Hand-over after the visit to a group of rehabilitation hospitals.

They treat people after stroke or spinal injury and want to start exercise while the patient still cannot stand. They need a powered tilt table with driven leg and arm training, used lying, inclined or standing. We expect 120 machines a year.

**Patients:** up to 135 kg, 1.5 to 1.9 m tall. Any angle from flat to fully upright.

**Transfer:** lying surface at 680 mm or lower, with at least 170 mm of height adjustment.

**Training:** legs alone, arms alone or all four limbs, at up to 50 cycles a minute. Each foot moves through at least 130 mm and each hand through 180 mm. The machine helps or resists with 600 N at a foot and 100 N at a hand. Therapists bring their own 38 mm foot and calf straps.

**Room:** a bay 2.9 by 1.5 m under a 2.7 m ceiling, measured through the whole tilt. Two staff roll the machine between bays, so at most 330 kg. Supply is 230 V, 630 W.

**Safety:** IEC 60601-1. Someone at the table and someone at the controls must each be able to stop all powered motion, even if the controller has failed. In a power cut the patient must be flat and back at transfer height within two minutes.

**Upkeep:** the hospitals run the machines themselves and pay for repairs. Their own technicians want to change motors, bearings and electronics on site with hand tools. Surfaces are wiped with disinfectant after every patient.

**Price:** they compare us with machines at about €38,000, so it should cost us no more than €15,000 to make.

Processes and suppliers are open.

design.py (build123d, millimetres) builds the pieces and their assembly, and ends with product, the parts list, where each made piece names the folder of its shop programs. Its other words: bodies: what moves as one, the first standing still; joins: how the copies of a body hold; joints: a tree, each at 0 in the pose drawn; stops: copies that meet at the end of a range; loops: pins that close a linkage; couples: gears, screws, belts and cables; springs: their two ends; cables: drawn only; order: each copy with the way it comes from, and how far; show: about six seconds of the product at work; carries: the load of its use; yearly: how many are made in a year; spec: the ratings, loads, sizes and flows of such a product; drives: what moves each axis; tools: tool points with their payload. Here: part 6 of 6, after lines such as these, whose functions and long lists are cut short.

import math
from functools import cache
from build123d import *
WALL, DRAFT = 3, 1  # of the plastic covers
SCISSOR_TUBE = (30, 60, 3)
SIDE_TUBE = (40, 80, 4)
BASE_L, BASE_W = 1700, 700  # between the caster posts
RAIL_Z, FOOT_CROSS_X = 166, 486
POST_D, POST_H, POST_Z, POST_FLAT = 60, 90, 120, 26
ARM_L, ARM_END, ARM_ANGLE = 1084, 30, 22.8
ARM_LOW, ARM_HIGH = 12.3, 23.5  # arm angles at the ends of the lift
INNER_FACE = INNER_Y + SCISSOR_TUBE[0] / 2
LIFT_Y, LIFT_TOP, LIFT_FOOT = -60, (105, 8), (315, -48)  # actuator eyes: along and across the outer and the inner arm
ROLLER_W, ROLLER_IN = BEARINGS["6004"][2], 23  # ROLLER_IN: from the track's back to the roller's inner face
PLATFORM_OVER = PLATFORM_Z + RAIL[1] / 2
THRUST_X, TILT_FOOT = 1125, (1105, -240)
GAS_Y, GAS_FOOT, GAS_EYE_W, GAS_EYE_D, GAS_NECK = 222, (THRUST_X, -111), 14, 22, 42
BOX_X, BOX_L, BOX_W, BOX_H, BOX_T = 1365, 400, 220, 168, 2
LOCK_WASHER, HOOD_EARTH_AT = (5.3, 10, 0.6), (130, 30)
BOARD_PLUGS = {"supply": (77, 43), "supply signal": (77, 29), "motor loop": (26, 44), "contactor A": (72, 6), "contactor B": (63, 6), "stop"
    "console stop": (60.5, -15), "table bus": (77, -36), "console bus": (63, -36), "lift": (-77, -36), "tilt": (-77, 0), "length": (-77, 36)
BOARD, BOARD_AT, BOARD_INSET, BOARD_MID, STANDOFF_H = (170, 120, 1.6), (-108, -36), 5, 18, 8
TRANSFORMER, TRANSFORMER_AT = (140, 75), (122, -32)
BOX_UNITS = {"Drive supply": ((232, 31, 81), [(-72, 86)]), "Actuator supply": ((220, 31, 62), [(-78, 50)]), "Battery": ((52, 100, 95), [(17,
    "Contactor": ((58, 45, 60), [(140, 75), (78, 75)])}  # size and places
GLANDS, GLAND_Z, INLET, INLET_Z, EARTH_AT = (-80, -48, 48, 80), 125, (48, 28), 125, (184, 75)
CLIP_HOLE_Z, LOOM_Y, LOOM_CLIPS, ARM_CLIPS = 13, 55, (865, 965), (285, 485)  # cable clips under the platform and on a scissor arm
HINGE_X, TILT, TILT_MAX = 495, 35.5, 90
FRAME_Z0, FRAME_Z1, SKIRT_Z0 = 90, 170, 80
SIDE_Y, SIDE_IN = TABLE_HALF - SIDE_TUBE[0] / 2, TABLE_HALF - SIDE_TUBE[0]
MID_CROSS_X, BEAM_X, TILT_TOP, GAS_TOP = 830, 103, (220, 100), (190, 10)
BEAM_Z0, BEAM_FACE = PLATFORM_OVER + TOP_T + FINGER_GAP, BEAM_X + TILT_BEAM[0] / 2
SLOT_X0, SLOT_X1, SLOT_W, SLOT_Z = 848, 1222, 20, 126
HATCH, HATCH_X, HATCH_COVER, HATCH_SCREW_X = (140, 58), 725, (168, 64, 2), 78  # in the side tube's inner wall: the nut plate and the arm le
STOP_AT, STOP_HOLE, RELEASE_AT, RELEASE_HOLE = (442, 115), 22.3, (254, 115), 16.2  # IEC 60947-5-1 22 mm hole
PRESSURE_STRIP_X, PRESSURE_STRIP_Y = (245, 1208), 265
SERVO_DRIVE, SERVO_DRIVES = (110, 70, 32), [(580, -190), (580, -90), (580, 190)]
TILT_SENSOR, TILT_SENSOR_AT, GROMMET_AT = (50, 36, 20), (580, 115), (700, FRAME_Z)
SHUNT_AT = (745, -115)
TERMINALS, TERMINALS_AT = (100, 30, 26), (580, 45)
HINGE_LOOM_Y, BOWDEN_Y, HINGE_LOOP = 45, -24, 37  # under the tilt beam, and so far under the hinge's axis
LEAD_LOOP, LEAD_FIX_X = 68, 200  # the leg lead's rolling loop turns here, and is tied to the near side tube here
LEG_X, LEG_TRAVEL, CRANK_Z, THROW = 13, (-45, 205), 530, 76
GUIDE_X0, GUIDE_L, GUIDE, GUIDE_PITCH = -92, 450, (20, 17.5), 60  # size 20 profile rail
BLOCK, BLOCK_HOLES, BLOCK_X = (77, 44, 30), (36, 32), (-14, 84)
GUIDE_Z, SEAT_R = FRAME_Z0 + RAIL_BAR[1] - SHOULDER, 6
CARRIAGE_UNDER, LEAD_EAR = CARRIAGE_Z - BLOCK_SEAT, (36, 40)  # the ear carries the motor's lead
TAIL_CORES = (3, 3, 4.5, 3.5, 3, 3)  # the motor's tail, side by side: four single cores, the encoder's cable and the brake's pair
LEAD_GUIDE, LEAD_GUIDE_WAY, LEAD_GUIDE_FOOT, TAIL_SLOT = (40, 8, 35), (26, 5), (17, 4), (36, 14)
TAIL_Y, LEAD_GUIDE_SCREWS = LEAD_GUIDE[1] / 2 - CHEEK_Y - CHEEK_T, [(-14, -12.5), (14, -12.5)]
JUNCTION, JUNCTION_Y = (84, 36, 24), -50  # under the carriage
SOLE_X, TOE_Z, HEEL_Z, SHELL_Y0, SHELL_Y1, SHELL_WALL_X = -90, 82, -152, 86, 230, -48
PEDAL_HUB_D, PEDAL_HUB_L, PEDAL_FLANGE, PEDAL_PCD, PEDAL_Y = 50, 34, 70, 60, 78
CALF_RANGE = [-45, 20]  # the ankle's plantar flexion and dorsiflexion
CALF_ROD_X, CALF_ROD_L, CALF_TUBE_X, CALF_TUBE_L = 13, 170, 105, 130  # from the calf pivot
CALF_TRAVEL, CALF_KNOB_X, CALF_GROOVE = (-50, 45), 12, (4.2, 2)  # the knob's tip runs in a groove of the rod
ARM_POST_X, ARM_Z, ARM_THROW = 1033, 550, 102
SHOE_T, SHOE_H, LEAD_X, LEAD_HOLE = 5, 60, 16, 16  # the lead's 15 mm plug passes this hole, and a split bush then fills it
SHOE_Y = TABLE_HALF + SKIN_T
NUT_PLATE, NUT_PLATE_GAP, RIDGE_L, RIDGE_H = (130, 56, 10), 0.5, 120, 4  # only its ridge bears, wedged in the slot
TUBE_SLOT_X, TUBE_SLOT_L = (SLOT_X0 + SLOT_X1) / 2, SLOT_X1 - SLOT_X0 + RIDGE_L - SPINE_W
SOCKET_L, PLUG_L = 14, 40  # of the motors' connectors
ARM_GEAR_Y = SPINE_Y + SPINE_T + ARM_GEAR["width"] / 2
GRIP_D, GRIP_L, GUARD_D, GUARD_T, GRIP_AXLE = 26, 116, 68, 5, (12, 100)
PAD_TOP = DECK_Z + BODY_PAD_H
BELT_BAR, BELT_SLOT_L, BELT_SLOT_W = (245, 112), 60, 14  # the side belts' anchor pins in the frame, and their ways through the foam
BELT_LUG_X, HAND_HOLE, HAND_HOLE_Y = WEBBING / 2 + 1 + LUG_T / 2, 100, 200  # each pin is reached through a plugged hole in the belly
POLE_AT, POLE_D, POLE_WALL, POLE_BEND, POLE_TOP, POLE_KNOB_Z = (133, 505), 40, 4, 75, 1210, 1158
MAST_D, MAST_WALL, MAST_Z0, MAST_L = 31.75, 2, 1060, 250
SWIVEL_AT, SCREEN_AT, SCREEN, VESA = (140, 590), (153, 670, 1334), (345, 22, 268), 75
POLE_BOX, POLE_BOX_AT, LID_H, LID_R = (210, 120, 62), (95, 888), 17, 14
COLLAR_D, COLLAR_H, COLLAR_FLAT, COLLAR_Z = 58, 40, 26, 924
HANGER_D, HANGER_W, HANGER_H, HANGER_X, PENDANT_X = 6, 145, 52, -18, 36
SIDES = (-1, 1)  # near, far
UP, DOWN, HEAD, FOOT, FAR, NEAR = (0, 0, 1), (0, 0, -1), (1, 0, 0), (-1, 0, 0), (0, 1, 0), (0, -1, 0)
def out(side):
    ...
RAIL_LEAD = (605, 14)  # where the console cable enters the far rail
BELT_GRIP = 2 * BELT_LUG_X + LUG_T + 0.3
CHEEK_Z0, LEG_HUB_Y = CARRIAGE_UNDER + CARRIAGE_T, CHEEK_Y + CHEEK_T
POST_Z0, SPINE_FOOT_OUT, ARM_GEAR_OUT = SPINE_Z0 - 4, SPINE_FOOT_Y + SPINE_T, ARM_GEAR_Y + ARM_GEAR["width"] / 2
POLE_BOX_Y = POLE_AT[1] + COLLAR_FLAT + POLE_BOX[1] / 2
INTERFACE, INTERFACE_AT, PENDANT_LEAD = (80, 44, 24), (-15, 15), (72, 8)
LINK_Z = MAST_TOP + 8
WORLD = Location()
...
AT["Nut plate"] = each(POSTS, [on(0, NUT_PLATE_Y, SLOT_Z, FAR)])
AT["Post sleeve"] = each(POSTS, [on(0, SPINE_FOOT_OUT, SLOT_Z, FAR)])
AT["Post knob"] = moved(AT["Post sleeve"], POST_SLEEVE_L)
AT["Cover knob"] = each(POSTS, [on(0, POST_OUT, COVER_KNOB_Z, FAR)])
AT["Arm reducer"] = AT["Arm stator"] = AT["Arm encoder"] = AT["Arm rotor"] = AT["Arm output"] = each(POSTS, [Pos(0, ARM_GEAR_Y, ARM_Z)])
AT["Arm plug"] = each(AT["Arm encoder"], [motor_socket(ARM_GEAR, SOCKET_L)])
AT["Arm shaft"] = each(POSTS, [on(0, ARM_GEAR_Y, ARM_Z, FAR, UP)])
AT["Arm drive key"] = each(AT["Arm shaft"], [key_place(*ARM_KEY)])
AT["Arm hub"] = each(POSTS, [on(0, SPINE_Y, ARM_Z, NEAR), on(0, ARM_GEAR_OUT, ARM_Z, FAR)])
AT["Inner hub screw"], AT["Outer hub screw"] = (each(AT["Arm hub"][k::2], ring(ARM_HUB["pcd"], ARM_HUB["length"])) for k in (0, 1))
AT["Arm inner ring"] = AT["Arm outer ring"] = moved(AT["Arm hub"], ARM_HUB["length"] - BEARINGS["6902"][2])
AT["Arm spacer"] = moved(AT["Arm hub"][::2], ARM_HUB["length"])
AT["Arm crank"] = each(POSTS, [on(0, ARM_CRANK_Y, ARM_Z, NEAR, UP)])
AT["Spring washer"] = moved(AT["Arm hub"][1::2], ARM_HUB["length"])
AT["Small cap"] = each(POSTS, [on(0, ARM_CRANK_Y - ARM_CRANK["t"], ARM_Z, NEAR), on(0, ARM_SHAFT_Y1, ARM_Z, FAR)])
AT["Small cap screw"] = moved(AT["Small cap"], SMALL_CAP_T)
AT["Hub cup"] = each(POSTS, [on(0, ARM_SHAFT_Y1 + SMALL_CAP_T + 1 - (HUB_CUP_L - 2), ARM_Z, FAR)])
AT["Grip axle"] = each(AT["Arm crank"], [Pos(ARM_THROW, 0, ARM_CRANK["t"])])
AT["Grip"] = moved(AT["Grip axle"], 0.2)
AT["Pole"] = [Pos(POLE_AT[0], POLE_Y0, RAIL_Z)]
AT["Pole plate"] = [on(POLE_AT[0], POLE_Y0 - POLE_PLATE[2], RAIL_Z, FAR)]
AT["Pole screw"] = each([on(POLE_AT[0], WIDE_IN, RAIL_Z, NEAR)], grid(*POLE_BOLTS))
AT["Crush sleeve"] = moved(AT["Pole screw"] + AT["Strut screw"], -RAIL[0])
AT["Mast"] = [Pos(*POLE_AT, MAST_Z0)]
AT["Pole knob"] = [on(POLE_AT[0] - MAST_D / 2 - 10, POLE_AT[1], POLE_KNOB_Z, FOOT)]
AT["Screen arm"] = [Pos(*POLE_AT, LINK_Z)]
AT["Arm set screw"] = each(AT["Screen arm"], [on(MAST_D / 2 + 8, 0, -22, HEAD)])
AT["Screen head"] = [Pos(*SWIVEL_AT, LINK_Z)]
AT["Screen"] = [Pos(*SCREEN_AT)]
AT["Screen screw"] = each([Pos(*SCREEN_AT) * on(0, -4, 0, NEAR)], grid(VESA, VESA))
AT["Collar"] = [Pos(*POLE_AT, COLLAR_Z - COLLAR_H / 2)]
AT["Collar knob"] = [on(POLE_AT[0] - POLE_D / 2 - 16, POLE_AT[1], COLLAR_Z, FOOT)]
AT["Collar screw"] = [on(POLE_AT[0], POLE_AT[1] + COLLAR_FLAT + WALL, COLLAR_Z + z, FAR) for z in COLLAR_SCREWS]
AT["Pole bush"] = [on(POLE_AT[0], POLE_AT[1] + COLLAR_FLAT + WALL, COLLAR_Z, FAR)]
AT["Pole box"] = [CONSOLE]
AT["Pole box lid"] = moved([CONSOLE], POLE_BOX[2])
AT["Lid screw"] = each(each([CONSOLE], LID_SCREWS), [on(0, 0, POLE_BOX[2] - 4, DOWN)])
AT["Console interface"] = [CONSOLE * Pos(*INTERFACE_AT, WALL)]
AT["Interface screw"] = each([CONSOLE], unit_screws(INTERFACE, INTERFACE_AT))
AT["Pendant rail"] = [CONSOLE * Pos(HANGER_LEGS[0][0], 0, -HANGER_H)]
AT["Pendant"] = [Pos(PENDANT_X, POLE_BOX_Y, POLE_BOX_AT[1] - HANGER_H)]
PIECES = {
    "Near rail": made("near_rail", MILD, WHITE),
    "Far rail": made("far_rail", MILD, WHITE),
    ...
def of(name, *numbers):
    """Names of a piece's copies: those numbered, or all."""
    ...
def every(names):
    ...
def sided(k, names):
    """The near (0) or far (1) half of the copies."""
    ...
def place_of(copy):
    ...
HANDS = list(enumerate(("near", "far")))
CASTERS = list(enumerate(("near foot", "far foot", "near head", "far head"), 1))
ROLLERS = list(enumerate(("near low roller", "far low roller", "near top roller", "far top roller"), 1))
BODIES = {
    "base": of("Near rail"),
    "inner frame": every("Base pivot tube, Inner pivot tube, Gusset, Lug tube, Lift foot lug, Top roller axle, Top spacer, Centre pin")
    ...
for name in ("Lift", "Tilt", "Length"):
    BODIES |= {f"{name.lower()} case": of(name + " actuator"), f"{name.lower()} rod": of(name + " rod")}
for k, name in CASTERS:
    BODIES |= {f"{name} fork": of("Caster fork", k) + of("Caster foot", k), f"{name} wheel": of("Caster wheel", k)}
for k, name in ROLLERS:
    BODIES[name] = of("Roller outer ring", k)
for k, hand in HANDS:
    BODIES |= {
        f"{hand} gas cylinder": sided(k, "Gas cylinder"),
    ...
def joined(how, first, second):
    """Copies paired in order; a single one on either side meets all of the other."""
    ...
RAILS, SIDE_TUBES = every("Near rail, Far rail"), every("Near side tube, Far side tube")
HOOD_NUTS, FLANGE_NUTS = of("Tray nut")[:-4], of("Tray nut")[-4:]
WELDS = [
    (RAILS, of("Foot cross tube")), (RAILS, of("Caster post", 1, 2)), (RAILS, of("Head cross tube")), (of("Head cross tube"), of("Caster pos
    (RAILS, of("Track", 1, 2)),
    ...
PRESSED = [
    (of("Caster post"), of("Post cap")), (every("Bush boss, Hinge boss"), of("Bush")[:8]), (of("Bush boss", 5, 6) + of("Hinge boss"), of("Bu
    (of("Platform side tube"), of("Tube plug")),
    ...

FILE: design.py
GLUED = [
    (of("Body board"), every("Body pad, Belt guide")), (of("Leg board"), every("Near leg pad, Far leg pad")),
    (every("Near stirrup, Far stirrup"), every("Near foot shell, Far foot shell")), (every("Near stirrup, Far stirrup"), of("Insole")),
    (of("Pedal hub"), of("Ankle pad")), (of("Calf tube"), every("Near cradle, Far cradle")), (every("Near cradle, Far cradle"), of("Cradle liner")),
    (of("Pole box"), of("Pendant rail")), (of("Platform side tube"), of("Corner pad")), (of("Belly"), of("Pressure strip")),
    (of("Platform top") + of("Scissor arm", 2) + of("Tilt beam"), of("Cable clip")[:6]), (every("Near side tube, Carriage plate"), of("Cable clip")[6:]),
]
# Webbing and steel carry the patient without a break: cuff strap, buckle, chest strap, buckle, link strap, buckle, shoulder strap, head bar
SEWN = [
    (of("Vest"), every("Vest belt, Cuff strap, Chest strap, Side loop")), (of("Cuff strap"), of("Cuff")), (of("Cuff strap"), of("Cuff lining")),
    (of("Chest strap", 2), of("Chest pad")),
]
# Each of these straps goes round a bar as an eye: the shoulder strap's is shut by its slide, and the others are stitched on the bench
TIED = [
    (of("Chest strap"), of("Buckle", 1, 2)), (of("Chest strap"), of("Buckle", 3, 4)), (of("Link strap"), of("Buckle", 3, 4)), (of("Link strap"), of("Buckle", 5, 6)),
    (of("Side loop"), of("Buckle", 9, 10)), (of("Shoulder strap"), of("Head bar half")), (of("Side belt"), of("Belt bar")),
]
ADJUSTED = [(every("Cuff strap, Shoulder strap, Vest belt, Side belt"), of("Buckle", 1, 2, 5, 6, 7, 8, 9, 10)), (of("Shoulder strap"), of("Strap slide"))]
JOINS = [join for how, pairs in (("weld", WELDS), ("press", PRESSED), ("glue", GLUED), ("sew", SEWN), ("tie", TIED), ("clamp", ADJUSTED))
    for pair in pairs for join in joined(how, *pair)]
JOINS += joined("linked", of("Cord coil"), of("Cord reel"))
JOINS += joined("snap", of("Hole plug"), of("Belly"))
JOINS += joined("clamp", of("Body pad"), of("Pillow"))  # its foam ribs are wedged in the pad's slits
JOINS += joined("rests", of("Pendant"), of("Pendant rail"))


def hinge(name, parent, child, at, axis=NEAR, **more):
    return {"name": name, "type": "hinge", "on": parent, "moves": child, "at": list(at), "axis": list(axis), **more}


def slide(name, parent, child, at, axis, travel, **more):
    return {"name": name, "type": "slide", "on": parent, "moves": child, "at": list(at), "axis": list(axis), "range": [round(v, 2) for v in travel], **more}


def lift_length(angle):
    """Eye to eye, with the scissor arms at this angle."""
    top = Pos(0, 0, ARM_L * math.sin(math.radians(angle))) * Rot(0, angle, 0)
    return math.dist(point(top, LIFT_TOP[0], 0, LIFT_TOP[1]), point(Rot(0, -angle, 0), LIFT_FOOT[0], 0, LIFT_FOOT[1]))


def tilt_length(angle, foot=TILT_FOOT, top=TILT_TOP):
    return math.dist((foot[0] - HINGE_X, 0, foot[1]), point(Rot(0, -angle, 0), top[0], 0, top[1]))


LIFT_RANGE = [round(angle - ARM_ANGLE, 1) for angle in (ARM_LOW, ARM_HIGH)]
LIFT_STROKE = [lift_length(angle) - lift_length(ARM_ANGLE) for angle in (ARM_LOW, ARM_HIGH)]
TILT_STROKE = [tilt_length(angle) - tilt_length(TILT) for angle in (0, TILT_MAX)]
GAS_STROKE = [tilt_length(angle, GAS_FOOT, GAS_TOP) - tilt_length(TILT, GAS_FOOT, GAS_TOP) for angle in (0, TILT_MAX)]
POST_TRAVEL = [TUBE_SLOT_X + s * (TUBE_SLOT_L - RIDGE_L) / 2 - ARM_POST_X for s in SIDES]
ALONG = way(TABLE, HEAD)
LEG_RATIO, ARM_RATIO = 50, 50

JOINTS = [
    hinge("scissor foot", "base", "inner frame", point(INNER), range=LIFT_RANGE),
    hinge("scissor centre", "inner frame", "outer frame", point(INNER, ARM_L / 2), FAR, range=[2 * v for v in LIFT_RANGE]),
    hinge("scissor top", "outer frame", "platform", point(OUTER), range=LIFT_RANGE),
    hinge("lift eye", "outer frame", "lift case", LIFT_EYES[0]),
    slide("lift", "lift case", "lift rod", LIFT_EYES[1], way(AT["Lift rod"][0]), LIFT_STROKE),
    hinge("tilt", "platform", "table", point(TABLE), range=[-TILT, TILT_MAX - TILT]),
    hinge("tilt eye", "platform", "tilt case", TILT_EYES[0]),
    slide("tilt stroke", "tilt case", "tilt rod", TILT_EYES[1], way(AT["Tilt rod"][0]), TILT_STROKE),
    slide("leg length", "table", "leg unit", point(LEG, z=GUIDE_Z), ALONG, LEG_TRAVEL),
    hinge("length eye", "table", "length case", LEG_EYES[0]),
    slide("length stroke", "length case", "length rod", LEG_EYES[1], way(AT["Length rod"][0]), [-v for v in LEG_TRAVEL[::-1]]),
    hinge("leg crank", "leg unit", "leg cranks", point(LEG, z=CRANK_Z)),
    hinge("leg rotor", "leg unit", "leg rotor", point(LEG, z=CRANK_Z), way(TABLE)),
    hinge("screen swivel", "base", "screen", point(AT["Screen head"][0]), UP, range=[-30, 30], holds_by=every("Screen arm, Screen head")),
]
LOOPS = [
    {"between": ["lift rod", "inner frame"], "at": LIFT_EYES[1], "axis": list(FAR)},
    {"between": ["tilt rod", "table"], "at": TILT_EYES[1], "axis": list(FAR)},
    {"between": ["length rod", "leg unit"], "at": LEG_EYES[1], "axis": list(FAR)},
]
STOPS = [{"joint": "tilt", "at": -TILT, "between": ["Buffer-1", "Platform top-1"]}]
STOPS += [{"joint": "leg length", "at": end, "between": ["Carriage plate-1", stop]} for end, stop in zip(LEG_TRAVEL, of("End stop"))]
COUPLES = [{"follows": "leg rotor", "drive": "leg crank", "ratio": LEG_RATIO, "between": every("Leg rotor, Leg output"), "unit": True}]
DRIVES = [
    {"joint": "lift", "by": every("Lift actuator, Lift rod"), "rated": 12000, "peak": 13500, "speed": 5, "brake": True},
    # 12 kN on the arm of 220 mm under the flat table, where the load is greatest: 1910 N m of table and patient with both slides at the head end,
    # 280 of the gas springs and 50 of friction ask 10.2 kN. Upright the arm is 130 mm and it gives 1560 N m, against 240 to 670
    {"joint": "tilt", "by": every("Tilt actuator, Tilt rod"), "rated": 2640, "peak": 2970, "speed": 2, "brake": True},
    {"joint": "leg length", "by": every("Length actuator, Length rod"), "rated": 3000, "peak": 3500, "speed": 8, "brake": True},
    # 1.27 N m x 50 x 0.9; the drive limits the peak. The brake holds 2.5 N m x 50 = 125 N m; the patient on one pedal gives 103
    {"joint": "leg crank", "by": every("Leg stator, Leg rotor"), "rated": 57, "peak": 120, "speed": 360, "brake": True},
]
TOOLS = [{"on": "Body pad-1", "at": point(TABLE, 800, 0, PAD_TOP + 100), "payload_kg": 135}]

for k, name in CASTERS:
    JOINTS += [hinge(f"{name} swivel", "base", f"{name} fork", (*CORNERS[k - 1], POST_Z), UP),
        hinge(f"{name} wheel", f"{name} fork", f"{name} wheel", point(AT["Caster wheel"][k - 1]))]
for k, name in ROLLERS:
    JOINTS.append(hinge(name, "outer frame" if k < 3 else "inner frame", name, point(AT["Roller outer ring"][k - 1])))
    LOOPS.append({"between": ["base" if k < 3 else "platform", name], "at": point(AT["Roller outer ring"][k - 1], z=ROLLER_W / 2), "axis": list(FAR), "type": "slot",
        "along": list(HEAD)})
for (k, hand), s in zip(HANDS, SIDES):
    JOINTS += [
        hinge(f"{hand} gas eye", "platform", f"{hand} gas cylinder", GAS_EYES[k][0]),
        slide(f"{hand} gas stroke", f"{hand} gas cylinder", f"{hand} gas rod", GAS_EYES[k][1], way(AT["Gas cylinder"][k]), GAS_STROKE),
        # The pedal swings freely on its axle, and the patient's foot sets its angle
        hinge(f"{hand} pedal", "leg cranks", f"{hand} pedal", point(PEDAL[s], y=s * PEDAL_Y), holds_by="load", slack=True),
        hinge(f"{hand} calf", f"{hand} pedal", f"{hand} calf rod", point(CALF[s]), range=CALF_RANGE, holds_by="load"),
        slide(f"{hand} calf length", f"{hand} calf rod", f"{hand} calf support", point(CALF[s], CALF_TUBE_X), ALONG, CALF_TRAVEL,
            holds_by=sided(k, "Calf knob, Calf rod")),
        slide(f"{hand} post", "table", f"{hand} post", point(AT["Post shoe"][k]), ALONG, POST_TRAVEL, holds_by=[*sided(k, "Nut plate"), SIDE_TUBES[k]]),
        hinge(f"{hand} arm crank", f"{hand} post", f"{hand} arm crank", point(AT["Arm shaft"][k])),
        hinge(f"{hand} arm rotor", f"{hand} post", f"{hand} arm rotor", point(AT["Arm shaft"][k]), way(TABLE)),
        hinge(f"{hand} grip", f"{hand} arm crank", f"{hand} grip", point(AT["Grip"][k])),
    ]
    LOOPS.append({"between": [f"{hand} gas rod", "table"], "at": GAS_EYES[k][1], "axis": list(FAR)})
    STOPS += [{"joint": f"{hand} post", "at": end, "between": [*sided(k, "Nut plate"), SIDE_TUBES[k]]} for end in POST_TRAVEL]
    STOPS += [{"joint": f"{hand} calf", "at": end, "between": sided(k, "Stop pin, Calf hub")} for end in CALF_RANGE]
    STOPS += [{"joint": f"{hand} calf length", "at": end, "between": sided(k, "Calf knob, Calf rod")} for end in CALF_TRAVEL]
    COUPLES.append({"follows": f"{hand} arm rotor", "drive": f"{hand} arm crank", "ratio": ARM_RATIO, "between": sided(k, "Arm rotor, Arm output"), "unit": True})
    DRIVES.append({"joint": f"{hand} arm crank", "by": sided(k, "Arm stator, Arm rotor"), "rated": 12, "peak": 30, "speed": 360, "brake": False})  # 0.32 N m x 50 x 0.75
    TOOLS += [{"on": f"Grip-{k + 1}", "at": point(AT["Grip"][k], z=GRIP_L / 2), "payload_kg": 5},
        {"on": f"Insole-{k + 1}", "at": point(PEDAL[s], y=s * (SHELL_Y0 + SHELL_Y1) / 2), "payload_kg": 15}]


# ---------------------------------------------------------------- order of assembly
def put(copies, source=None, travel=120, **more):
    return {"put": copies, **({"from": list(source), "travel": travel} if source else {}), **more}


def singly(copies, source, travel=120):
    return [put([copy], source, travel) for copy in copies]


def axial(copies, travel=60, sign=1):
    """Each comes along its own axis; those that come the same way go in together."""
    steps = {}
    for copy in copies:
        steps.setdefault(tuple(round(sign * v, 5) + 0 for v in way(place_of(copy))), []).append(copy)
    return [put(names, source, travel) for source, names in steps.items()]


def group(name, *steps):
    return {"group": name, "steps": list(steps)}


def dipped(copy, travel, approach):
    """Brought in by the approach, then pushed home along its own axis."""
    return put([copy], path=[way(place_of(copy), (0, 0, travel)), list(approach)])


def clipped(kind, k, approach, travel=52):
    """A pin, then its E-clip from the side."""
    return [dipped(f"{kind} pin-{k}", travel, approach), put(of(kind + " clip", k), way(AT[kind + " clip"][k - 1], FOOT), 25)]


def bearing(name, k, travel=40, sign=1):
    return put(of(name + " inner ring", k) + of(name + " outer ring", k), way(AT[name + " outer ring"][k - 1], (0, 0, sign)), travel)


def rollers(axle, spacer, numbers):
    return [*axial(of(axle), 560), *axial(of(spacer), 130), *[bearing("Roller", k) for k in numbers], *axial(of("Roller cap", *numbers)),
        *axial(of("Roller screw", *numbers))]


OVER, UNDER, BACK = way(TABLE), way(TABLE, DOWN), way(TABLE, FOOT)
BASE_STEPS = [
    put(of("Near rail")), put(of("Foot cross tube"), FAR), put(of("Far rail"), FAR), *axial(of("Crush sleeve")[:4]), put(of("Head cross tube"), HEAD),
    put(of("Caster post"), UP), put(of("Track", 1, 2), UP), put(of("Post cap"), UP), *axial(of("Grommet", 3), 20),
    *[put(of("Caster stem", k) + of("Caster fork", k) + of("Caster foot", k) + of("Caster wheel", k), DOWN) for k, _ in CASTERS],
]
INNER_STEPS = [
    put(of("Scissor arm", 1)), put(every("Base pivot tube, Inner pivot tube"), FAR, 260), put(of("Gusset", 1), FAR), put(of("Lug tube"), FAR),
    put(of("Lift foot lug"), way(INNER, FOOT)), put(of("Gusset", 2), FAR), put(of("Scissor arm", 2), FAR, 260),
    *axial(of("Bush boss", 1, 2) + of("Axle boss", 1, 2, 3, 4)), *axial(of("Bush", 1, 2) + of("Cable clip", 3, 4)),
]
OUTER_STEPS = [
    put(of("Scissor arm", 3)), put(of("Outer pivot tube"), FAR), put(of("Lift top lug"), FAR, 340), put(of("Scissor arm", 4), FAR),
    *axial(of("Bush boss", 3, 4, 5, 6) + of("Axle boss", 5, 6)), *axial(of("Bush", 3, 4, 5, 6, 9, 10)), *rollers("Low roller axle", "Low spacer", (1, 2)),
]
PLATFORM_STEPS = [
    put(of("Platform side tube", 1)), put(every("Platform end tube, Thrust tube, Buffer tube"), FAR), put(of("Platform side tube", 2), FAR), put(of("Platform top"), UP),
    put(every("Box hanger, Tilt hanger, Gas foot lug") + of("Track", 3, 4), DOWN, 150), *axial(of("Hinge boss")), *axial(of("Bush", 7, 8)),
    *axial(every("Tube plug, Corner pad") + of("Cable clip", 1, 2)),
    put(every("Tilt actuator, Tilt rod"), path=[way(AT["Tilt actuator"][0], (0, 0, 45)), [0, 0, -420]]), *clipped("Clevis", 3, (0, 0, -60)),
    *[put(sided(k, "Gas cylinder, Gas rod"), DOWN, 260) for k, _ in HANDS], *clipped("Strut", 1, (0, 0, -60), 38), *clipped("Strut", 2, (0, 0, -60), 38),
]
TRAY_STEPS = [
    put(of("Box tray")), *axial(FLANGE_NUTS + of("Inlet nut"), 10), put(of("Standoff") + of("Earth stud", 1), DOWN),
    *singly(of("Earth washer", 1) + of("Earth nut", 1), UP, 170), put(of("Control board"), UP, 170), *axial(of("Board screw"), 170),
    put(every("Drive supply, Actuator supply, Battery, Contactor, Transformer"), UP, 170), *axial(every("Box unit screw, Transformer screw")),
    *axial(every("Mains inlet, Cable gland")), *axial(every("Inlet screw, Gland nut")),
]
FRAME_STEPS = [
    put(of("Near side tube")), put(every("Table mid tube, Bearer tie"), FAR), put(of("Far side tube"), FAR), put(of("Table head tube"), ALONG),
    put(of("Tilt beam"), UNDER), put(of("Bearer"), OVER), put(of("Table foot tube"), BACK),
    put(of("Strut beam"), ALONG), *axial(of("Crush sleeve")[4:]), put(of("Skirt beam"), ALONG), put(of("Ear"), UNDER), put(every("Tilt lug, Gas top lug"), ALONG),
    put(of("Head gusset"), UNDER), put(every("Anchor lug, Stop plate, Deck bearer, Belt lug, Strip rest"), OVER), *axial(of("Cable clip", 5, 6, 7), 20),
]
CARRIAGE_STEPS = [
    put(of("Carriage plate")), put(of("Carriage lug"), UNDER), put(of("Cheek"), OVER), put(of("Web"), OVER, 360), *axial(of("Cable clip", 8) + of("Junction box")),
    put(of("Lead guide"), NEAR), *axial(every("Junction screw, Lead guide screw")),
]
GUIDE_STEPS = [
    put(of("Guide block")), put(of("Guide stub"), ALONG), put(of("Guide tube"), OVER), put(of("Reel barrel"), ALONG), *axial(of("Reel spindle"), 180),
    *axial(of("Cord reel")), *axial(sided(1, "End cap")), *axial(sided(1, "End screw")), *axial(every("Cord knob, Reel set screw")), put(of("Cord coil"), in_place="wound"),
]


def pedal_steps(k, hand):
    title, outward = hand.title(), out(SIDES[k])
    return [
        group(f"{hand} leg crank", put(sided(k, "Leg crank")), *axial(sided(k, "Pedal axle"))),
        put([f"@{hand} leg crank"], outward), *axial(sided(k, "Pinch screw")), *axial(of("Axle cap", 7 + k)), *axial(of("Axle screw", 7 + k)),
        group(f"{hand} calf sleeve", put(sided(k, "Calf tube")), put(sided(k, "Calf collar"), BACK)),
        group(f"{hand} calf support", put(sided(k, "Calf hub")), put(sided(k, "Calf rod"), ALONG), put([f"@{hand} calf sleeve"], ALONG),
            *axial(sided(k, "Calf knob")), put(of(f"{title} cradle"), ALONG), put(sided(k, "Cradle liner"), OVER)),
        group(f"{hand} pedal", put(of(f"{title} stirrup")), *axial(sided(k, "Stop pin"), 160), put(of(f"{title} foot shell"), BACK, 140), put(sided(k, "Insole"), ALONG, 140),
            *axial(sided(k, "Pedal hub"), 160), *axial(sided(k, "Pedal hub screw"), 160), bearing("Pedal", 2 * k + 1, sign=-1),
            *axial(sided(k, "Pedal distance ring"), 160), bearing("Pedal", 2 * k + 2, 160), *axial(sided(k, "Ankle pad"), 160),
            put([f"@{hand} calf support"], outward, 160), *axial(sided(k, "Calf pivot"), 160)),
        *axial(sided(k, "Pedal spacer")), put([f"@{hand} pedal"], outward, 260), *axial(of("End cap", k + 1), 220), *axial(of("End screw", k + 1), 220),
    ]


def nut_step(k):
    """The nut plate, with the lead's plug passed through it, goes in by the hatch and up the tube until its ridge drops into the slot."""
    moves = [(0, -SIDES[k] * (RIDGE_H + 4), 0), (HATCH_X - ARM_POST_X, 0, 0), (0, -SIDES[k] * SIDE_TUBE[0], 0), (0, 0, -100)]
    return put(sided(k, "Nut plate"), path=[way(TABLE, move) for move in moves])


def post_steps(k, hand):
    outward, inner, outer = out(SIDES[k]), 2 * k + 1, 2 * k + 2
    return [
        group(f"{hand} arm shaft", put(sided(k, "Arm shaft")), *axial(sided(k, "Arm drive key"))),
        group(f"{hand} post", put(sided(k, "Spine")), put(sided(k, "Spine rib"), outward), *axial(sided(k, "Knob bridge")), *axial(sided(k, "Post shoe")),
            *axial(sided(k, "Post dowel, Lead bush")),
            put(sided(k, "Arm reducer, Arm stator, Arm encoder, Arm rotor, Arm output"), OVER, 300), put([f"@{hand} arm shaft"], outward),
            *axial(sided(k, "Arm hub")), *axial(sided(k, "Inner hub screw, Outer hub screw")), bearing("Arm", inner), bearing("Arm", outer),
            *axial(sided(k, "Arm spacer, Spring washer")), *axial(sided(k, "Arm crank")), *axial(sided(k, "Small cap")), *axial(sided(k, "Small cap screw")),
            *axial(sided(k, "Hub cup")), *axial(sided(k, "Grip")), *axial(sided(k, "Grip axle"), 130), *axial(sided(k, "Arm plug"), 30)),
        nut_step(k), put([f"@{hand} post"], outward, 130), *axial(sided(k, "Shoe screw")), put(sided(k, "Post cover"), outward), *axial(sided(k, "Cover knob")),
        *axial(sided(k, "Post sleeve")), *axial(sided(k, "Post knob"), 90),
        group(f"{hand} hatch", put(sided(k, "Hatch cover")), *axial(of("Grommet", k + 1), 20)),
        put([f"@{hand} hatch"], path=[way(AT["Hatch cover"][k], (0, 0, 15)), way(TABLE, (0, 0, -100))]), *axial(sided(k, "Hatch screw"), 30),
    ]


def pad_steps(name, board, inserts, pad):
    return [group(name, put(board), put(inserts, UNDER), put(pad, OVER)), put(["@" + name], OVER)]


def anchor_steps(k):
    """The side belt's pin and its clip come in through the belly's hand hole."""
    inward, down, travel = way(TABLE, (0, SIDES[k] * (HAND_HOLE_Y - BELT_BAR[0]), 0)), way(TABLE, (0, 0, -60)), BELT_GRIP + 6
    return [put(sided(k, "Belt bar"), path=[way(TABLE, (travel, 0, 0)), inward, way(TABLE, (-travel, 0, 0)), down]),
        put(sided(k, "Belt clip"), path=[inward, down]), *axial(sided(k, "Hole plug"), 30)]

TABLE_STEPS = [
    *FRAME_STEPS, *axial(of("End stop"), 30),
    put(of("Guide rail"), OVER), *axial(of("Rail screw")),
    *[put(of("Runner block", k, k + 2), path=[way(TABLE, (GUIDE_X0 + GUIDE_L + BLOCK[0] / 2 + 2 - LEG_X - x, 0, 0)), way(TABLE, (0, 0, 80))]) for k,
        x in enumerate(BLOCK_X, 1)],
    group("carriage", *CARRIAGE_STEPS), put(["@carriage"], OVER), *axial(of("Block screw")), put(every("Length actuator, Length rod"), OVER),
    *clipped("Clevis", 5, way(TABLE, (0, 0, 80))), *clipped("Clevis", 6, way(TABLE, (0, 0, 80))),
    put(of("Deck"), OVER, 430), *axial(of("Deck screw")),
    group("leg drive", put(every("Leg reducer, Leg stator, Leg brake, Leg encoder, Leg rotor, Leg output")), *axial(of("Leg plug"))), put(["@leg drive"], OVER, 380),
    put(of("Reducer shim"), OVER), group("leg shaft", put(of("Leg shaft")), *axial(of("Leg drive key"))), put(["@leg shaft"], FAR, 160),
    *axial(of("Leg hub")), *axial(of("Leg hub screw")), bearing("Leg", 1), bearing("Leg", 2), *axial(of("Leg spacer")), *axial(of("Crank key"), 20),
    *axial(of("Blanking plate")), *axial(of("Blanking screw")), put(of("Column cover", 1), NEAR), put(of("Column cover", 2), FAR), *axial(of("Column screw")),
    put(of("Slot housing", 1), BACK, 300), put(of("Slot strip"), ALONG, 300), put(of("Slot housing", 2), ALONG, 300), *axial(of("Strip screw")),
    *axial(of("Housing screw"), 130),
    *pad_steps("near leg pad", of("Leg board", 1), of("Pad insert", 1, 2, 3), of("Near leg pad")),
    *pad_steps("far leg pad", of("Leg board", 2), of("Pad insert", 4, 5, 6), of("Far leg pad")),
    *pad_steps("body pad", of("Body board"), of("Pad insert")[6:] + of("Belt guide"), of("Body pad")), *axial(of("Pad screw"), 130), put(of("Pillow"), OVER),
    put(of("Guide socket"), BACK), *axial(of("Socket screw")), group("leg guide", *GUIDE_STEPS), put(["@leg guide"], BACK, 300), *axial(of("Socket knob")),
    *[step for k, hand in HANDS for step in pedal_steps(k, hand)], put(every("Near cord, Far cord"), in_place="tied"),
    group("head bar", put(of("Head bar half", 1)), put(of("Head bar half", 2), FAR), put(of("Head strut"), UNDER)), put(["@head bar"], ALONG, 400),
    *axial(of("Strut screw"), 230),
    put(of("Strap clamp"), BACK), put(of("Clamp back"), ALONG), *axial(of("Clamp screw")), *axial(of("Clamp knob")),
    group("near skirt", put(of("Near skirt")), *axial(of("Stop button", 1)), *axial(of("Stop button nut", 1))), put(["@near skirt"], NEAR, 320),
    group("far skirt", put(of("Far skirt")), *axial(of("Stop button", 3)), *axial(of("Stop button nut", 3))), put(["@far skirt"], FAR, 320),
    *axial(of("Skirt screw")), *axial(of("Release knob")), *axial(of("Release knob nut")),
    *[step for k, hand in HANDS for step in post_steps(k, hand)],
    group("belly", put(of("Belly")), put(every("Servo drive, Shunt regulator, Tilt sensor, Terminal strip"), OVER), *axial(of("Drive screw")),
        put(of("Pressure strip"), UNDER)), put(["@belly"], UNDER),
    put(of("Foot belly"), UNDER), *axial(every("Belly screw, Buffer")),
]
CONSOLE_STEPS = [
    group("pole", put(of("Pole plate")), put(of("Pole"), FAR)), put(["@pole"], FAR), *axial(of("Pole screw")),
    group("pole box", put(of("Pole box")), put(of("Collar"), NEAR), *axial(of("Collar screw")), put(of("Console interface"), UP), *axial(of("Interface screw")),
        put(of("Pendant rail"), DOWN), *axial(of("Stop button", 2)), dipped("Stop button nut-2", 55, (0, 0, 50))),
    put(["@pole box"], UP, 400), *axial(of("Collar knob")), dipped("Pole bush-1", 20, (0, 0, 50)), put(of("Pole box lid"), UP), *axial(of("Lid screw"), 80),
    put(of("Mast"), UP, 170), *axial(of("Pole knob")),
    put(every("Screen arm, Screen head"), UP), *axial(of("Arm set screw")), put(of("Screen"), FAR), *axial(of("Screen screw")),
    put(of("Pendant"), path=[[0, 0, 7], [0, -90, 0]]),
]
HARNESS_STEPS = [
    put(of("Vest")), put(of("Buckle")[:8], OVER), *axial(of("Buckle", 9, 10)), put(every("Chest strap, Vest belt, Side loop"), in_place="threaded"),
    put(every("Link strap, Cuff strap"), in_place="threaded"), put(of("Chest pad"), OVER), put(of("Cuff"), BACK), put(of("Cuff lining"), ALONG),
]
ORDER = [
    *BASE_STEPS,
    group("inner frame", *INNER_STEPS), put(["@inner frame"], UP), put(of("Frame shim", 1, 2), UP, 80),
    *axial(of("Base axle"), 760), *axial(of("Axle cap", 1, 2)), *axial(of("Axle screw", 1, 2)),
    group("outer frame", *OUTER_STEPS), put(["@outer frame"], path=[[93, 0, 0], [0, 0, 520]]), put(of("Frame shim", 3, 4), UP, 80),
    *axial(of("Frame shim", 5, 6)), *axial(of("Centre pin"), 90), *axial(of("Axle cap", 5, 6)), *axial(of("Axle screw", 5, 6)),
    *rollers("Top roller axle", "Top spacer", (3, 4)), put(every("Lift actuator, Lift rod"), path=[way(AT["Lift actuator"][0], (45, 0, 0)), [-430, 0, 30], [0, 0, 400]]),
    *clipped("Clevis", 1, (0, 0, 120)), *clipped("Clevis", 2, (0, 0, -150), 51),
    group("platform", *PLATFORM_STEPS), put(["@platform"], path=[[75, 0, 0], [0, 0, 260]]), put(of("Frame shim", 7, 8), DOWN, 80),
    *axial(of("Platform axle"), 570), *axial(of("Axle cap", 3, 4)), *axial(of("Axle screw", 3, 4)), *axial(of("Bush", 11, 12)),
    group("hood", put(of("Box hood")), *axial(HOOD_NUTS, 10), put(of("Earth stud", 2), UP), *singly(of("Earth washer", 2) + of("Earth nut", 2), DOWN, 170)),
    put(["@hood"], HEAD, 600), *axial(of("Hood screw")), group("tray", *TRAY_STEPS), put(["@tray"], path=[[0, 0, -151], [620, 0, 0]]), *axial(of("Tray screw")),
    group("table", *TABLE_STEPS), put(["@table"], OVER, 300), put(of("Frame shim", 9, 10), DOWN, 80),
    *[dipped(copy, 65, (-90, 0, -160)) for copy in of("Frame shim", 11, 12) + of("Hinge pin")], *axial(of("Hinge cap")), *axial(of("Hinge screw")),
    # The gas springs are pinned from inside, with the lift raised and the table level: there they are shut, and their eyes are screwed out to meet the lugs
    *clipped("Clevis", 4, way(TABLE, (0, 0, -60))), *clipped("Strut", 3, (120, 0, 0), 38), *clipped("Strut", 4, (120, 0, 0), 38),
    *CONSOLE_STEPS,
    group("harness", *HARNESS_STEPS), put(["@harness"], OVER, 400), put(of("Strap slide"), path=[way(TABLE, (-120, 0, 0)), way(TABLE, (0, 0, 400))]),
    put(every("Shoulder strap, Side belt"), in_place="threaded"), *anchor_steps(0), *anchor_steps(1),
]


# ---------------------------------------------------------------- electrics
# 230 V, 2.8 A: inlet (switch, two fuses, filter) -> isolating transformer -> both supplies; earth to a stud in the tray and one in the hood.
# 48 V, 10 A: drive supply -> a pole of each contactor -> table loom -> terminal strip -> three servo drives, limited to 450 W together.
#   A shunt regulator beside Servo drive-2 burns what the patient drives back into the rail.
#   Servo drive-1: leg motor (11 A, 30 A peak), its brake and its encoder, by an 11 mm hybrid lead (4 x 1.5 mm2, a brake pair, two screened pairs)
#   to the junction box under the carriage, and from there by a short plug-in tail of the same cores.
#   Servo drive-2 and -3: near and far arm motor (3 A, 9 A peak) and encoder, by 7 mm hybrid leads (4 x 0.5 mm2, two screened pairs).
#   Each lead has a plug at its motor and a plug-in terminal at its drive. The encoders count turns without power, so the cranks need no homing.
# 24 V, 10 A: actuator supply -> control board (15 A fuse) -> the other pole of each contactor -> a pair of reversing relays each for the lift and the tilt
#   actuator (10 A rated, 8.5 A with the heaviest patient; own cables) and the length actuator (4 A, by the loom);
#   one runs at a time, with the cranks at rest, its Hall sensor in the same cable.
#   A shunt in their return lets the controller cut each at its own limit: the length actuator at 1.5 A (about 600 N) with a patient on the table.
# Battery: on the actuator supply's own terminals, which charge it at 0.3 A. When the mains goes while the table is raised, the controller holds it in
#   for lowering, three minutes at most; otherwise it is cut off, and the mains switch turns everything off.
# 24 V, 2 A and CAN: control board -> loom -> drives' logic and tilt sensor; -> console cable -> interface -> screen and pendant.
# Pressure strip: two cores beside the table's bus, closed by the strip's end resistor, so the controller tells a squeeze from a broken lead.
#   Either stops the tilt actuator; after a squeeze it then raises the table by 5 degrees.
# Stop: two hard-wired channels, each from 24 V through one NC contact of each of the table's two buttons (loom), one of the console's button and one of the pendant's stop
#   (four cores of the console cable) to the coil of one contactor; either contactor cuts 24 V and 48 V from every drive, whatever controller and bus do.
#   The controller reads both channels, the mirror contacts and the motor bus, and does not start again if they disagree.
def cable(d, finish, *corners):
    """corners: (body, point). Each corner is rounded, as far as its legs allow, to four diameters."""
    points, through = [Vector(*p) for _, p in corners], []
    legs = [b - a for a, b in zip(points, points[1:])]
    for k, ((body, _), corner) in enumerate(zip(corners, points)):
        before, after = legs[max(k - 1, 0)], legs[min(k, len(legs) - 1)]
        cut = min(4 * d * math.tan(math.radians(before.get_angle(after)) / 2), 0.48 * before.length, 0.48 * after.length)
        for leg, sign in ((before, -1), (after, 1))[cut < 0.5 :]:
            through.append([body, [round(v, 2) for v in corner + leg.normalized() * (sign * cut)], [round(v, 4) for v in leg.normalized()]])
    return {"d": d, "finish": finish, "through": through}


def via(body, frame, *points):
    return [(body, point(frame, *p)) for p in points]


def terminal(name, across_by, along=0, k=0):
    size, places = BOX_UNITS[name]
    return (places[k][0] + size[0] / 2 - 7 + along, places[k][1] + across_by, BOX_T + size[2] - 8)


def plug(name, across_by=0):
    return (BOARD_AT[0] + BOARD_PLUGS[name][0], BOARD_AT[1] + BOARD_PLUGS[name][1] + across_by, STANDOFF_H + BOARD[2] + 11)


def jumper(d, finish, a, b, z):
    """A wire in the box that rises from one terminal and drops onto another."""
    return cable(d, finish, *via("platform", BOX, a, (*a[:2], z), (*b[:2], z), b))


def strip(x, side):
    return (TERMINALS_AT[0] + x, TERMINALS_AT[1] + side * TERMINALS[1] / 2, FRAME_Z0 + 14)


def drive_end(k, across_by, end=1):
    return (SERVO_DRIVES[k][0] + end * SERVO_DRIVE[0] / 2, SERVO_DRIVES[k][1] + across_by, FRAME_Z0 + 14)


BROWN, NEUTRAL, EARTH, RED, SHEATH, GREY = "brown plastic", "blue plastic", "#9bb22c plastic", "red plastic", "black rubber", "#c4c4c6 plastic"
CONSOLE_CABLE_Y, CONSOLE_SOCKET = INNER_FACE - SCISSOR_TUBE[0] - CLIP_HOLE_Z, (*INTERFACE_AT, WALL + INTERFACE[2])
UNDER_BEAM, LEAD_Z, LEAD_Y = BEAM_Z0 - CLIP_HOLE_Z, LEAD_TIE[2], CLIP_HOLE_Z - SIDE_IN
INLET_BACK, TRANSFORMER_TOP = BOX_L / 2 - 42, BOX_T + TRANSFORMER[1]
CABLES = [cable(3, EARTH, *via("platform", BOX, (INLET_BACK, 16, INLET_Z), (140, 16, INLET_Z), (140, 45, 110), (*EARTH_AT, 90), (*EARTH_AT, 16)))]

CABLES += [cable(3, EARTH, *via("platform", BOX, (*EARTH_AT, 16), (*EARTH_AT, 75), (*HOOD_EARTH_AT, 100), (*HOOD_EARTH_AT, BOX_H - 16)))]
for s, mains, direct in ((-1, BROWN, RED), (1, NEUTRAL, SHEATH)):
    x, y = TRANSFORMER_AT
    CABLES += [
        cable(3, mains, *via("platform", BOX, (INLET_BACK, 6 * s - 8, INLET_Z), (x + 8, 6 * s - 8, INLET_Z), (x + 8, 6 * s - 8 + 14, TRANSFORMER_TOP))),
        jumper(3, mains, (x - 34, y + 18 + 3 * s, TRANSFORMER_TOP), terminal("Drive supply", 8 + 3 * s), 112),
        jumper(3, mains, (x - 38, y + 3 * s, TRANSFORMER_TOP), terminal("Actuator supply", 8 + 3 * s), 104),
        jumper(3.5, direct, terminal("Actuator supply", 3 * s - 8), plug("supply", 2.5 * s), 84),
        jumper(3, direct, terminal("Battery", 20 + 4 * s), terminal("Actuator supply", 3 * s - 8, 5), 116),
        jumper(3.5, RED, plug("motor loop", 2.5 * s), terminal("Contactor", -4 + 2 * s, 4 * s, s > 0), 128),
        jumper(3.5, RED, terminal("Contactor", 11 + 7 * s, 4), terminal("Contactor", 11 + 7 * s, -4, 1), 76 + 4 * s),  # the poles in series
        jumper(4, SHEATH, plug("contactor " + "AB"[s > 0]), terminal("Contactor", -16, 0, s > 0), 136),  # coil and mirror contact
    ]
CABLES += [
    jumper(3.5, RED, terminal("Drive supply", -11), terminal("Contactor", 18, -4), 124),
    jumper(3.5, SHEATH, terminal("Drive supply", -5), terminal("Contactor", 11, 4, 1), 100),
    jumper(3, SHEATH, plug("supply signal"), terminal("Actuator supply", 0, 5), 92),
]
LOOM_JOIN, CONSOLE_JOIN = [(20 - BOX_L / 2, y, GLAND_Z) for y in GLANDS[2:]]
CABLES += [
    cable(7, SHEATH, *via("platform", BOX, terminal("Contactor", 14, 4, 1), (*terminal("Contactor", 14, 4, 1)[:2], 148), (-60, GLANDS[2], 148), LOOM_JOIN)),  # 48 V pair into the loom
    *[cable(4, SHEATH, *via("platform", BOX, plug(name), (*plug(name)[:2], 70), (-90, GLANDS[2] - 20, GLAND_Z - 10), LOOM_JOIN)) for name in ("stop", "table bus")],
    cable(5, SHEATH, *via("platform", BOX, plug("length"), (*plug("length")[:2], 70), (-140, GLANDS[2] - 20, GLAND_Z - 20), (-150, GLANDS[2], GLAND_Z), LOOM_JOIN)),
    cable(7, SHEATH, *via("platform", BOX, plug("lift"), (*plug("lift")[:2], 60), (-115, GLANDS[0], 72), (-115, GLANDS[0], GLAND_Z),
        (-BOX_L / 2 - 70, GLANDS[0], GLAND_Z)), *via("platform", PLATFORM, (1000, GLANDS[0], -50), (860, GLANDS[0], -20)),
        *via("lift case", AT["Lift actuator"][0], (-110, 0, 57), (-31, 0, 57))),
    cable(7, SHEATH, *via("platform", BOX, plug("tilt"), (*plug("tilt")[:2], 60), (-115, GLANDS[1], 72), (-115, GLANDS[1], GLAND_Z),
        (-BOX_L / 2 - 70, GLANDS[1], GLAND_Z)), *via("tilt case", AT["Tilt actuator"][0], (70, -60, 57), (31, -60, 57))),
    # Table loom; it passes round the tilt hinge's axis, so its length does not change
    cable(10, SHEATH, *via("platform", BOX, LOOM_JOIN),
        *via("platform", PLATFORM, (1075, GLANDS[2], -80), (1030, LOOM_Y, PLATFORM_OVER - CLIP_HOLE_Z), (820, LOOM_Y, PLATFORM_OVER - CLIP_HOLE_Z),
            (620, HINGE_LOOM_Y, -HINGE_LOOP), (HINGE_X + 10, HINGE_LOOM_Y, -HINGE_LOOP)),
        *via("table", TABLE, (0, HINGE_LOOM_Y, UNDER_BEAM), (165, HINGE_LOOM_Y, UNDER_BEAM), (225, 36, 106), (360, 36, 106), (400, HINGE_LOOM_Y, 106),
            (455, HINGE_LOOM_Y, 132), (TERMINALS_AT[0] - 60, TERMINALS_AT[1], 152), (TERMINALS_AT[0] - 20, TERMINALS_AT[1], FRAME_Z0 + TERMINALS[2]))),
    cable(6, SHEATH, *via("table", TABLE, strip(-30, -1), (550, -20, 104), (512, -30, 104), (500, -75, 130), (508, -190, 130), (545, -190, 140),
        (560, -190, FRAME_Z0 + SERVO_DRIVE[2]))),
    cable(6, SHEATH, *via("table", TABLE, strip(0, -1), (TERMINALS_AT[0], SERVO_DRIVES[1][1] + SERVO_DRIVE[1] / 2, FRAME_Z0 + 14))),
    cable(6, SHEATH, *via("table", TABLE, strip(40, 1), (TERMINALS_AT[0] + 40, SERVO_DRIVES[2][1] - SERVO_DRIVE[1] / 2, FRAME_Z0 + 14))),
    cable(6, SHEATH, *via("table", TABLE, drive_end(1, -20), (SHUNT_AT[0] - SERVO_DRIVE[0] / 2, SERVO_DRIVES[1][1] - 20, FRAME_Z0 + 14))),
    cable(4, SHEATH, *via("table", TABLE, strip(-10, 1), (TERMINALS_AT[0] - 10, TILT_SENSOR_AT[1] - TILT_SENSOR[1] / 2, FRAME_Z0 + 14))),
    cable(5, SHEATH, *via("table", TABLE, (TERMINALS_AT[0] + TERMINALS[0] / 2, TERMINALS_AT[1], 100), (660, TERMINALS_AT[1], 100), (675, 150, 140)),
        *via("length case", AT["Length actuator"][0], (0, 150, 54), (0, 115, 54))),
    cable(4, SHEATH, *via("table", TABLE, (TERMINALS_AT[0] + 10, TERMINALS_AT[1], FRAME_Z0 + TERMINALS[2]), (TERMINALS_AT[0] + 10, TERMINALS_AT[1], 164),
        (545, -60, 164), (500, -140, 130), (STOP_AT[0], -170, 130), (STOP_AT[0], -215, STOP_AT[1]), (STOP_AT[0], 52 - SHOE_Y, STOP_AT[1]))),
    cable(4, SHEATH, *via("table", TABLE, strip(-42, 1), (505, 100, 130), (STOP_AT[0], 170, 130), (STOP_AT[0], 215, STOP_AT[1]),
        (STOP_AT[0], SHOE_Y - 52, STOP_AT[1]))),
    # Pressure strip's lead: round the belly's foot edge and over the bearer tie
    cable(4, SHEATH, *via("table", TABLE, (PRESSURE_STRIP_X[0], PRESSURE_STRIP_Y, 80), (205, 245, 80), (205, 235, 130), (514, 235, 130), (514, 130, 130),
        strip(-28, 1))),
    # Leg lead: tied to the side tube and to the carriage, with a level rolling loop of 53 mm radius between; it hangs toward the foot when the table stands
    cable(11, SHEATH, *via("table", TABLE, drive_end(0, -20, -1), (504, -210, 132), (400, -210, 132), (330, LEAD_Y, LEAD_Z), (LEAD_LOOP - 53, LEAD_Y, LEAD_Z)),
        *via("leg unit", LEG, (LEAD_LOOP - 53 - LEG_X, *LEAD_TIE[1:]), (130, *LEAD_TIE[1:]), (215, LEAD_TIE[1], 152), (215, JUNCTION_Y, 152),
            (130, JUNCTION_Y, 141), (JUNCTION[0] / 2, JUNCTION_Y, 141))),
    # Quick release of the tilt actuator. The gas springs pull toward flat, so the table sinks from any angle, with no power: upright, 970 N m against 730
    # of a 135 kg patient and the table. Its cable passes round the hinge's axis too
    cable(5, SHEATH, *via("table", TABLE, (RELEASE_AT[0], 52 - SHOE_Y, RELEASE_AT[1]), (RELEASE_AT[0], -190, RELEASE_AT[1]), (215, -160, 80), (200, -70, 66),
        (155, BOWDEN_Y, UNDER_BEAM), (0, BOWDEN_Y, UNDER_BEAM)), *via("platform", PLATFORM, (HINGE_X + 10, -18, -HINGE_LOOP), (620, -18, -HINGE_LOOP)),
        *via("tilt case", AT["Tilt actuator"][0], (-24, -14, 220), (-24, -14, 88))),
    # Console cable: down the inner frame, through the far rail and up the pole
    cable(7, SHEATH, *via("platform", BOX, CONSOLE_JOIN, (-BOX_L / 2 - 70, *CONSOLE_JOIN[1:])),
        *via("inner frame", INNER, (620, CONSOLE_CABLE_Y, 0), (240, CONSOLE_CABLE_Y, 0), (150, 100, 42), (85, 135, 45)),
        *via("base", WORLD, (RAIL_LEAD[0], 220, RAIL_Z + RAIL_LEAD[1] + 10), (RAIL_LEAD[0], 300, RAIL_Z + RAIL_LEAD[1]),
            (RAIL_LEAD[0], BASE_W / 2 + 3, RAIL_Z + RAIL_LEAD[1]), (POLE_AT[0] + 120, BASE_W / 2 - 3, RAIL_Z + RAIL_LEAD[1]), (POLE_AT[0] + 60, BASE_W / 2 - 5, RAIL_Z),
            (POLE_AT[0], BASE_W / 2 - 5, RAIL_Z), (POLE_AT[0], POLE_AT[1] - 50, RAIL_Z), (*POLE_AT, RAIL_Z + 50), (POLE_AT[0], POLE_AT[1] - 8, COLLAR_Z - 2),
            (POLE_AT[0], POLE_AT[1] + 40, COLLAR_Z - 2)), *via("base", CONSOLE, (38, -18, 38), (6, 0, 48), CONSOLE_SOCKET)),
    cable(4, SHEATH, *via("base", CONSOLE, CONSOLE_SOCKET, (0, 2, 56), (38, -22, 45)),
        *via("base", WORLD, (POLE_AT[0], POLE_AT[1] + 40, COLLAR_Z + 3.7), (POLE_AT[0], POLE_AT[1] - 4, COLLAR_Z + 3.7), (*POLE_AT, MAST_Z0), (*POLE_AT, LINK_Z + 18)),
        *via("screen", WORLD, (SCREEN_AT[0] + 45, 560, LINK_Z + 14), (SCREEN_AT[0] + 70, 630, LINK_Z - 20), (SCREEN_AT[0] + 70, SCREEN_AT[1], LINK_Z - 20))),
    # The console's bus and stop loops: from their plugs on the board into the console cable, and from the interface's terminals to the button
    *[cable(4, SHEATH, *via("platform", BOX, plug(name), (*plug(name)[:2], z), (-130, GLANDS[3], z), CONSOLE_JOIN))
        for name, z in (("console bus", GLAND_Z - 30), ("console stop", GLAND_Z - 36))],
    cable(4, SHEATH, *via("base", CONSOLE, (5, INTERFACE_AT[1] - INTERFACE[1] / 2, 16), (5, -33, 20), (56, -33, 31), (56, POLE_BOX[1] / 2 - 52, 31))),
    cable(5, GREY, *via("base", CONSOLE, (INTERFACE_AT[0] + INTERFACE[0] / 2, PENDANT_LEAD[1], 22), (*PENDANT_LEAD, 22), (*PENDANT_LEAD, -40)),
        *via("base", WORLD, (98, POLE_BOX_Y, 290), (70, POLE_BOX_Y, 265), (42, POLE_BOX_Y, 290), (PENDANT_X, POLE_BOX_Y, 600),
            (PENDANT_X, POLE_BOX_Y, POLE_BOX_AT[1] - HANGER_H - 195))),
]
# The leg motor's tail: its cores rise side by side through the lead guide, and gather in the plug
for k, d in enumerate(TAIL_CORES):
    x, top = sum(TAIL_CORES[:k]) + (d - sum(TAIL_CORES)) / 2, CHEEK_Z0 + LEAD_GUIDE[2]
    CABLES += [cable(d, SHEATH, *via("leg unit", LEG, (1.1 * x, TAIL_Y, CARRIAGE_UNDER), (1.1 * x, TAIL_Y, top + 7)),
        *via("leg unit", AT["Leg plug"][0], (0.85 * x, (-1) ** k, PLUG_L + 2), (0.85 * x, (-1) ** k, PLUG_L - 8)))]

for (k, hand), s in zip(HANDS, SIDES):
    lead, middle, behind, rising, (x, z) = ARM_POST_X + s * LEAD_X, s * (SIDE_Y + 5), s * (SIDE_IN + 9), s * (SPINE_FOOT_OUT + 29), GROMMET_AT
    CABLES += [
        # Arm lead; its loop lies toward the foot in the side tube, and rolls from x = 480 to 630 as the post is set
        cable(7, SHEATH, *via("table", TABLE, drive_end(k + 1, -20 * s), *([(660, -70, 104), (x - 8, -70, 150), (x, -130, 150), (x, -210, z)] if s < 0 else [(x, 170, 104), (x, 230, z)]),
            (x, middle, z), (630, middle, 102), (555, middle, 102)),
            *via(f"{hand} post", TABLE, (555, middle, 156), (lead - 220, middle, 156), (lead - 110, behind, SLOT_Z), (lead, behind, SLOT_Z), (lead, rising, SLOT_Z),
                (lead, rising, 195), (ARM_POST_X, s * ARM_GEAR_Y, 275)),
            (f"{hand} post", point(AT["Arm plug"][k], z=PLUG_L - 8))),
    ]

TURNS = 720
CYCLING = {"leg crank": TURNS, "near pedal": -TURNS, "far pedal": -TURNS, "near arm crank": TURNS, "far arm crank": TURNS}

product = {
    "name": "Four-limb tilt-table rehabilitation robot",
    "yearly": 120,
    "pieces": PIECES,
    "bodies": BODIES,
    "joins": JOINS,
    "joints": JOINTS,
    "loops": LOOPS,
    "stops": STOPS,
    "couples": COUPLES,
    "drives": DRIVES,
    "tools": TOOLS,
    # Each cord is wound on its reel to suit the leg, and locked by a knob's tip in an index hole. It goes slack 150 mm before an empty cradle reaches the reel
    "springs": [{"copy": f"{hand.title()} cord-1", "from": ["leg unit", CORD_ENDS[k][0]], "to": [f"{hand} calf support", CORD_ENDS[k][1]]} for k, hand in HANDS],
    "cables": CABLES,
    "order": ORDER,
    "show": [
        {"move": {"tilt": -TILT}, "seconds": 0.8},
        {"move": {"lift": LIFT_STROKE[0]}, "seconds": 0.7},
        {"move": {"leg length": 140}, "seconds": 0.6},
        {"move": {"lift": 0}, "seconds": 0.7},
        {"move": {"tilt": 35}, "seconds": 1.2},
        {"move": CYCLING, "seconds": 2.5, "steady": True},
    ],
    # The patient: lying, standing on one pedal, or hanging in the harness
    "carries": [{"on": ["Body pad-1"], "newtons": 1350}, {"on": ["Insole-1"], "newtons": 1350, "way": BACK}, {"on": of("Strap clamp"), "newtons": 1350, "way": BACK}],
    "spec": {"grams": 280000, "volts": 230, "watts": 630},
}
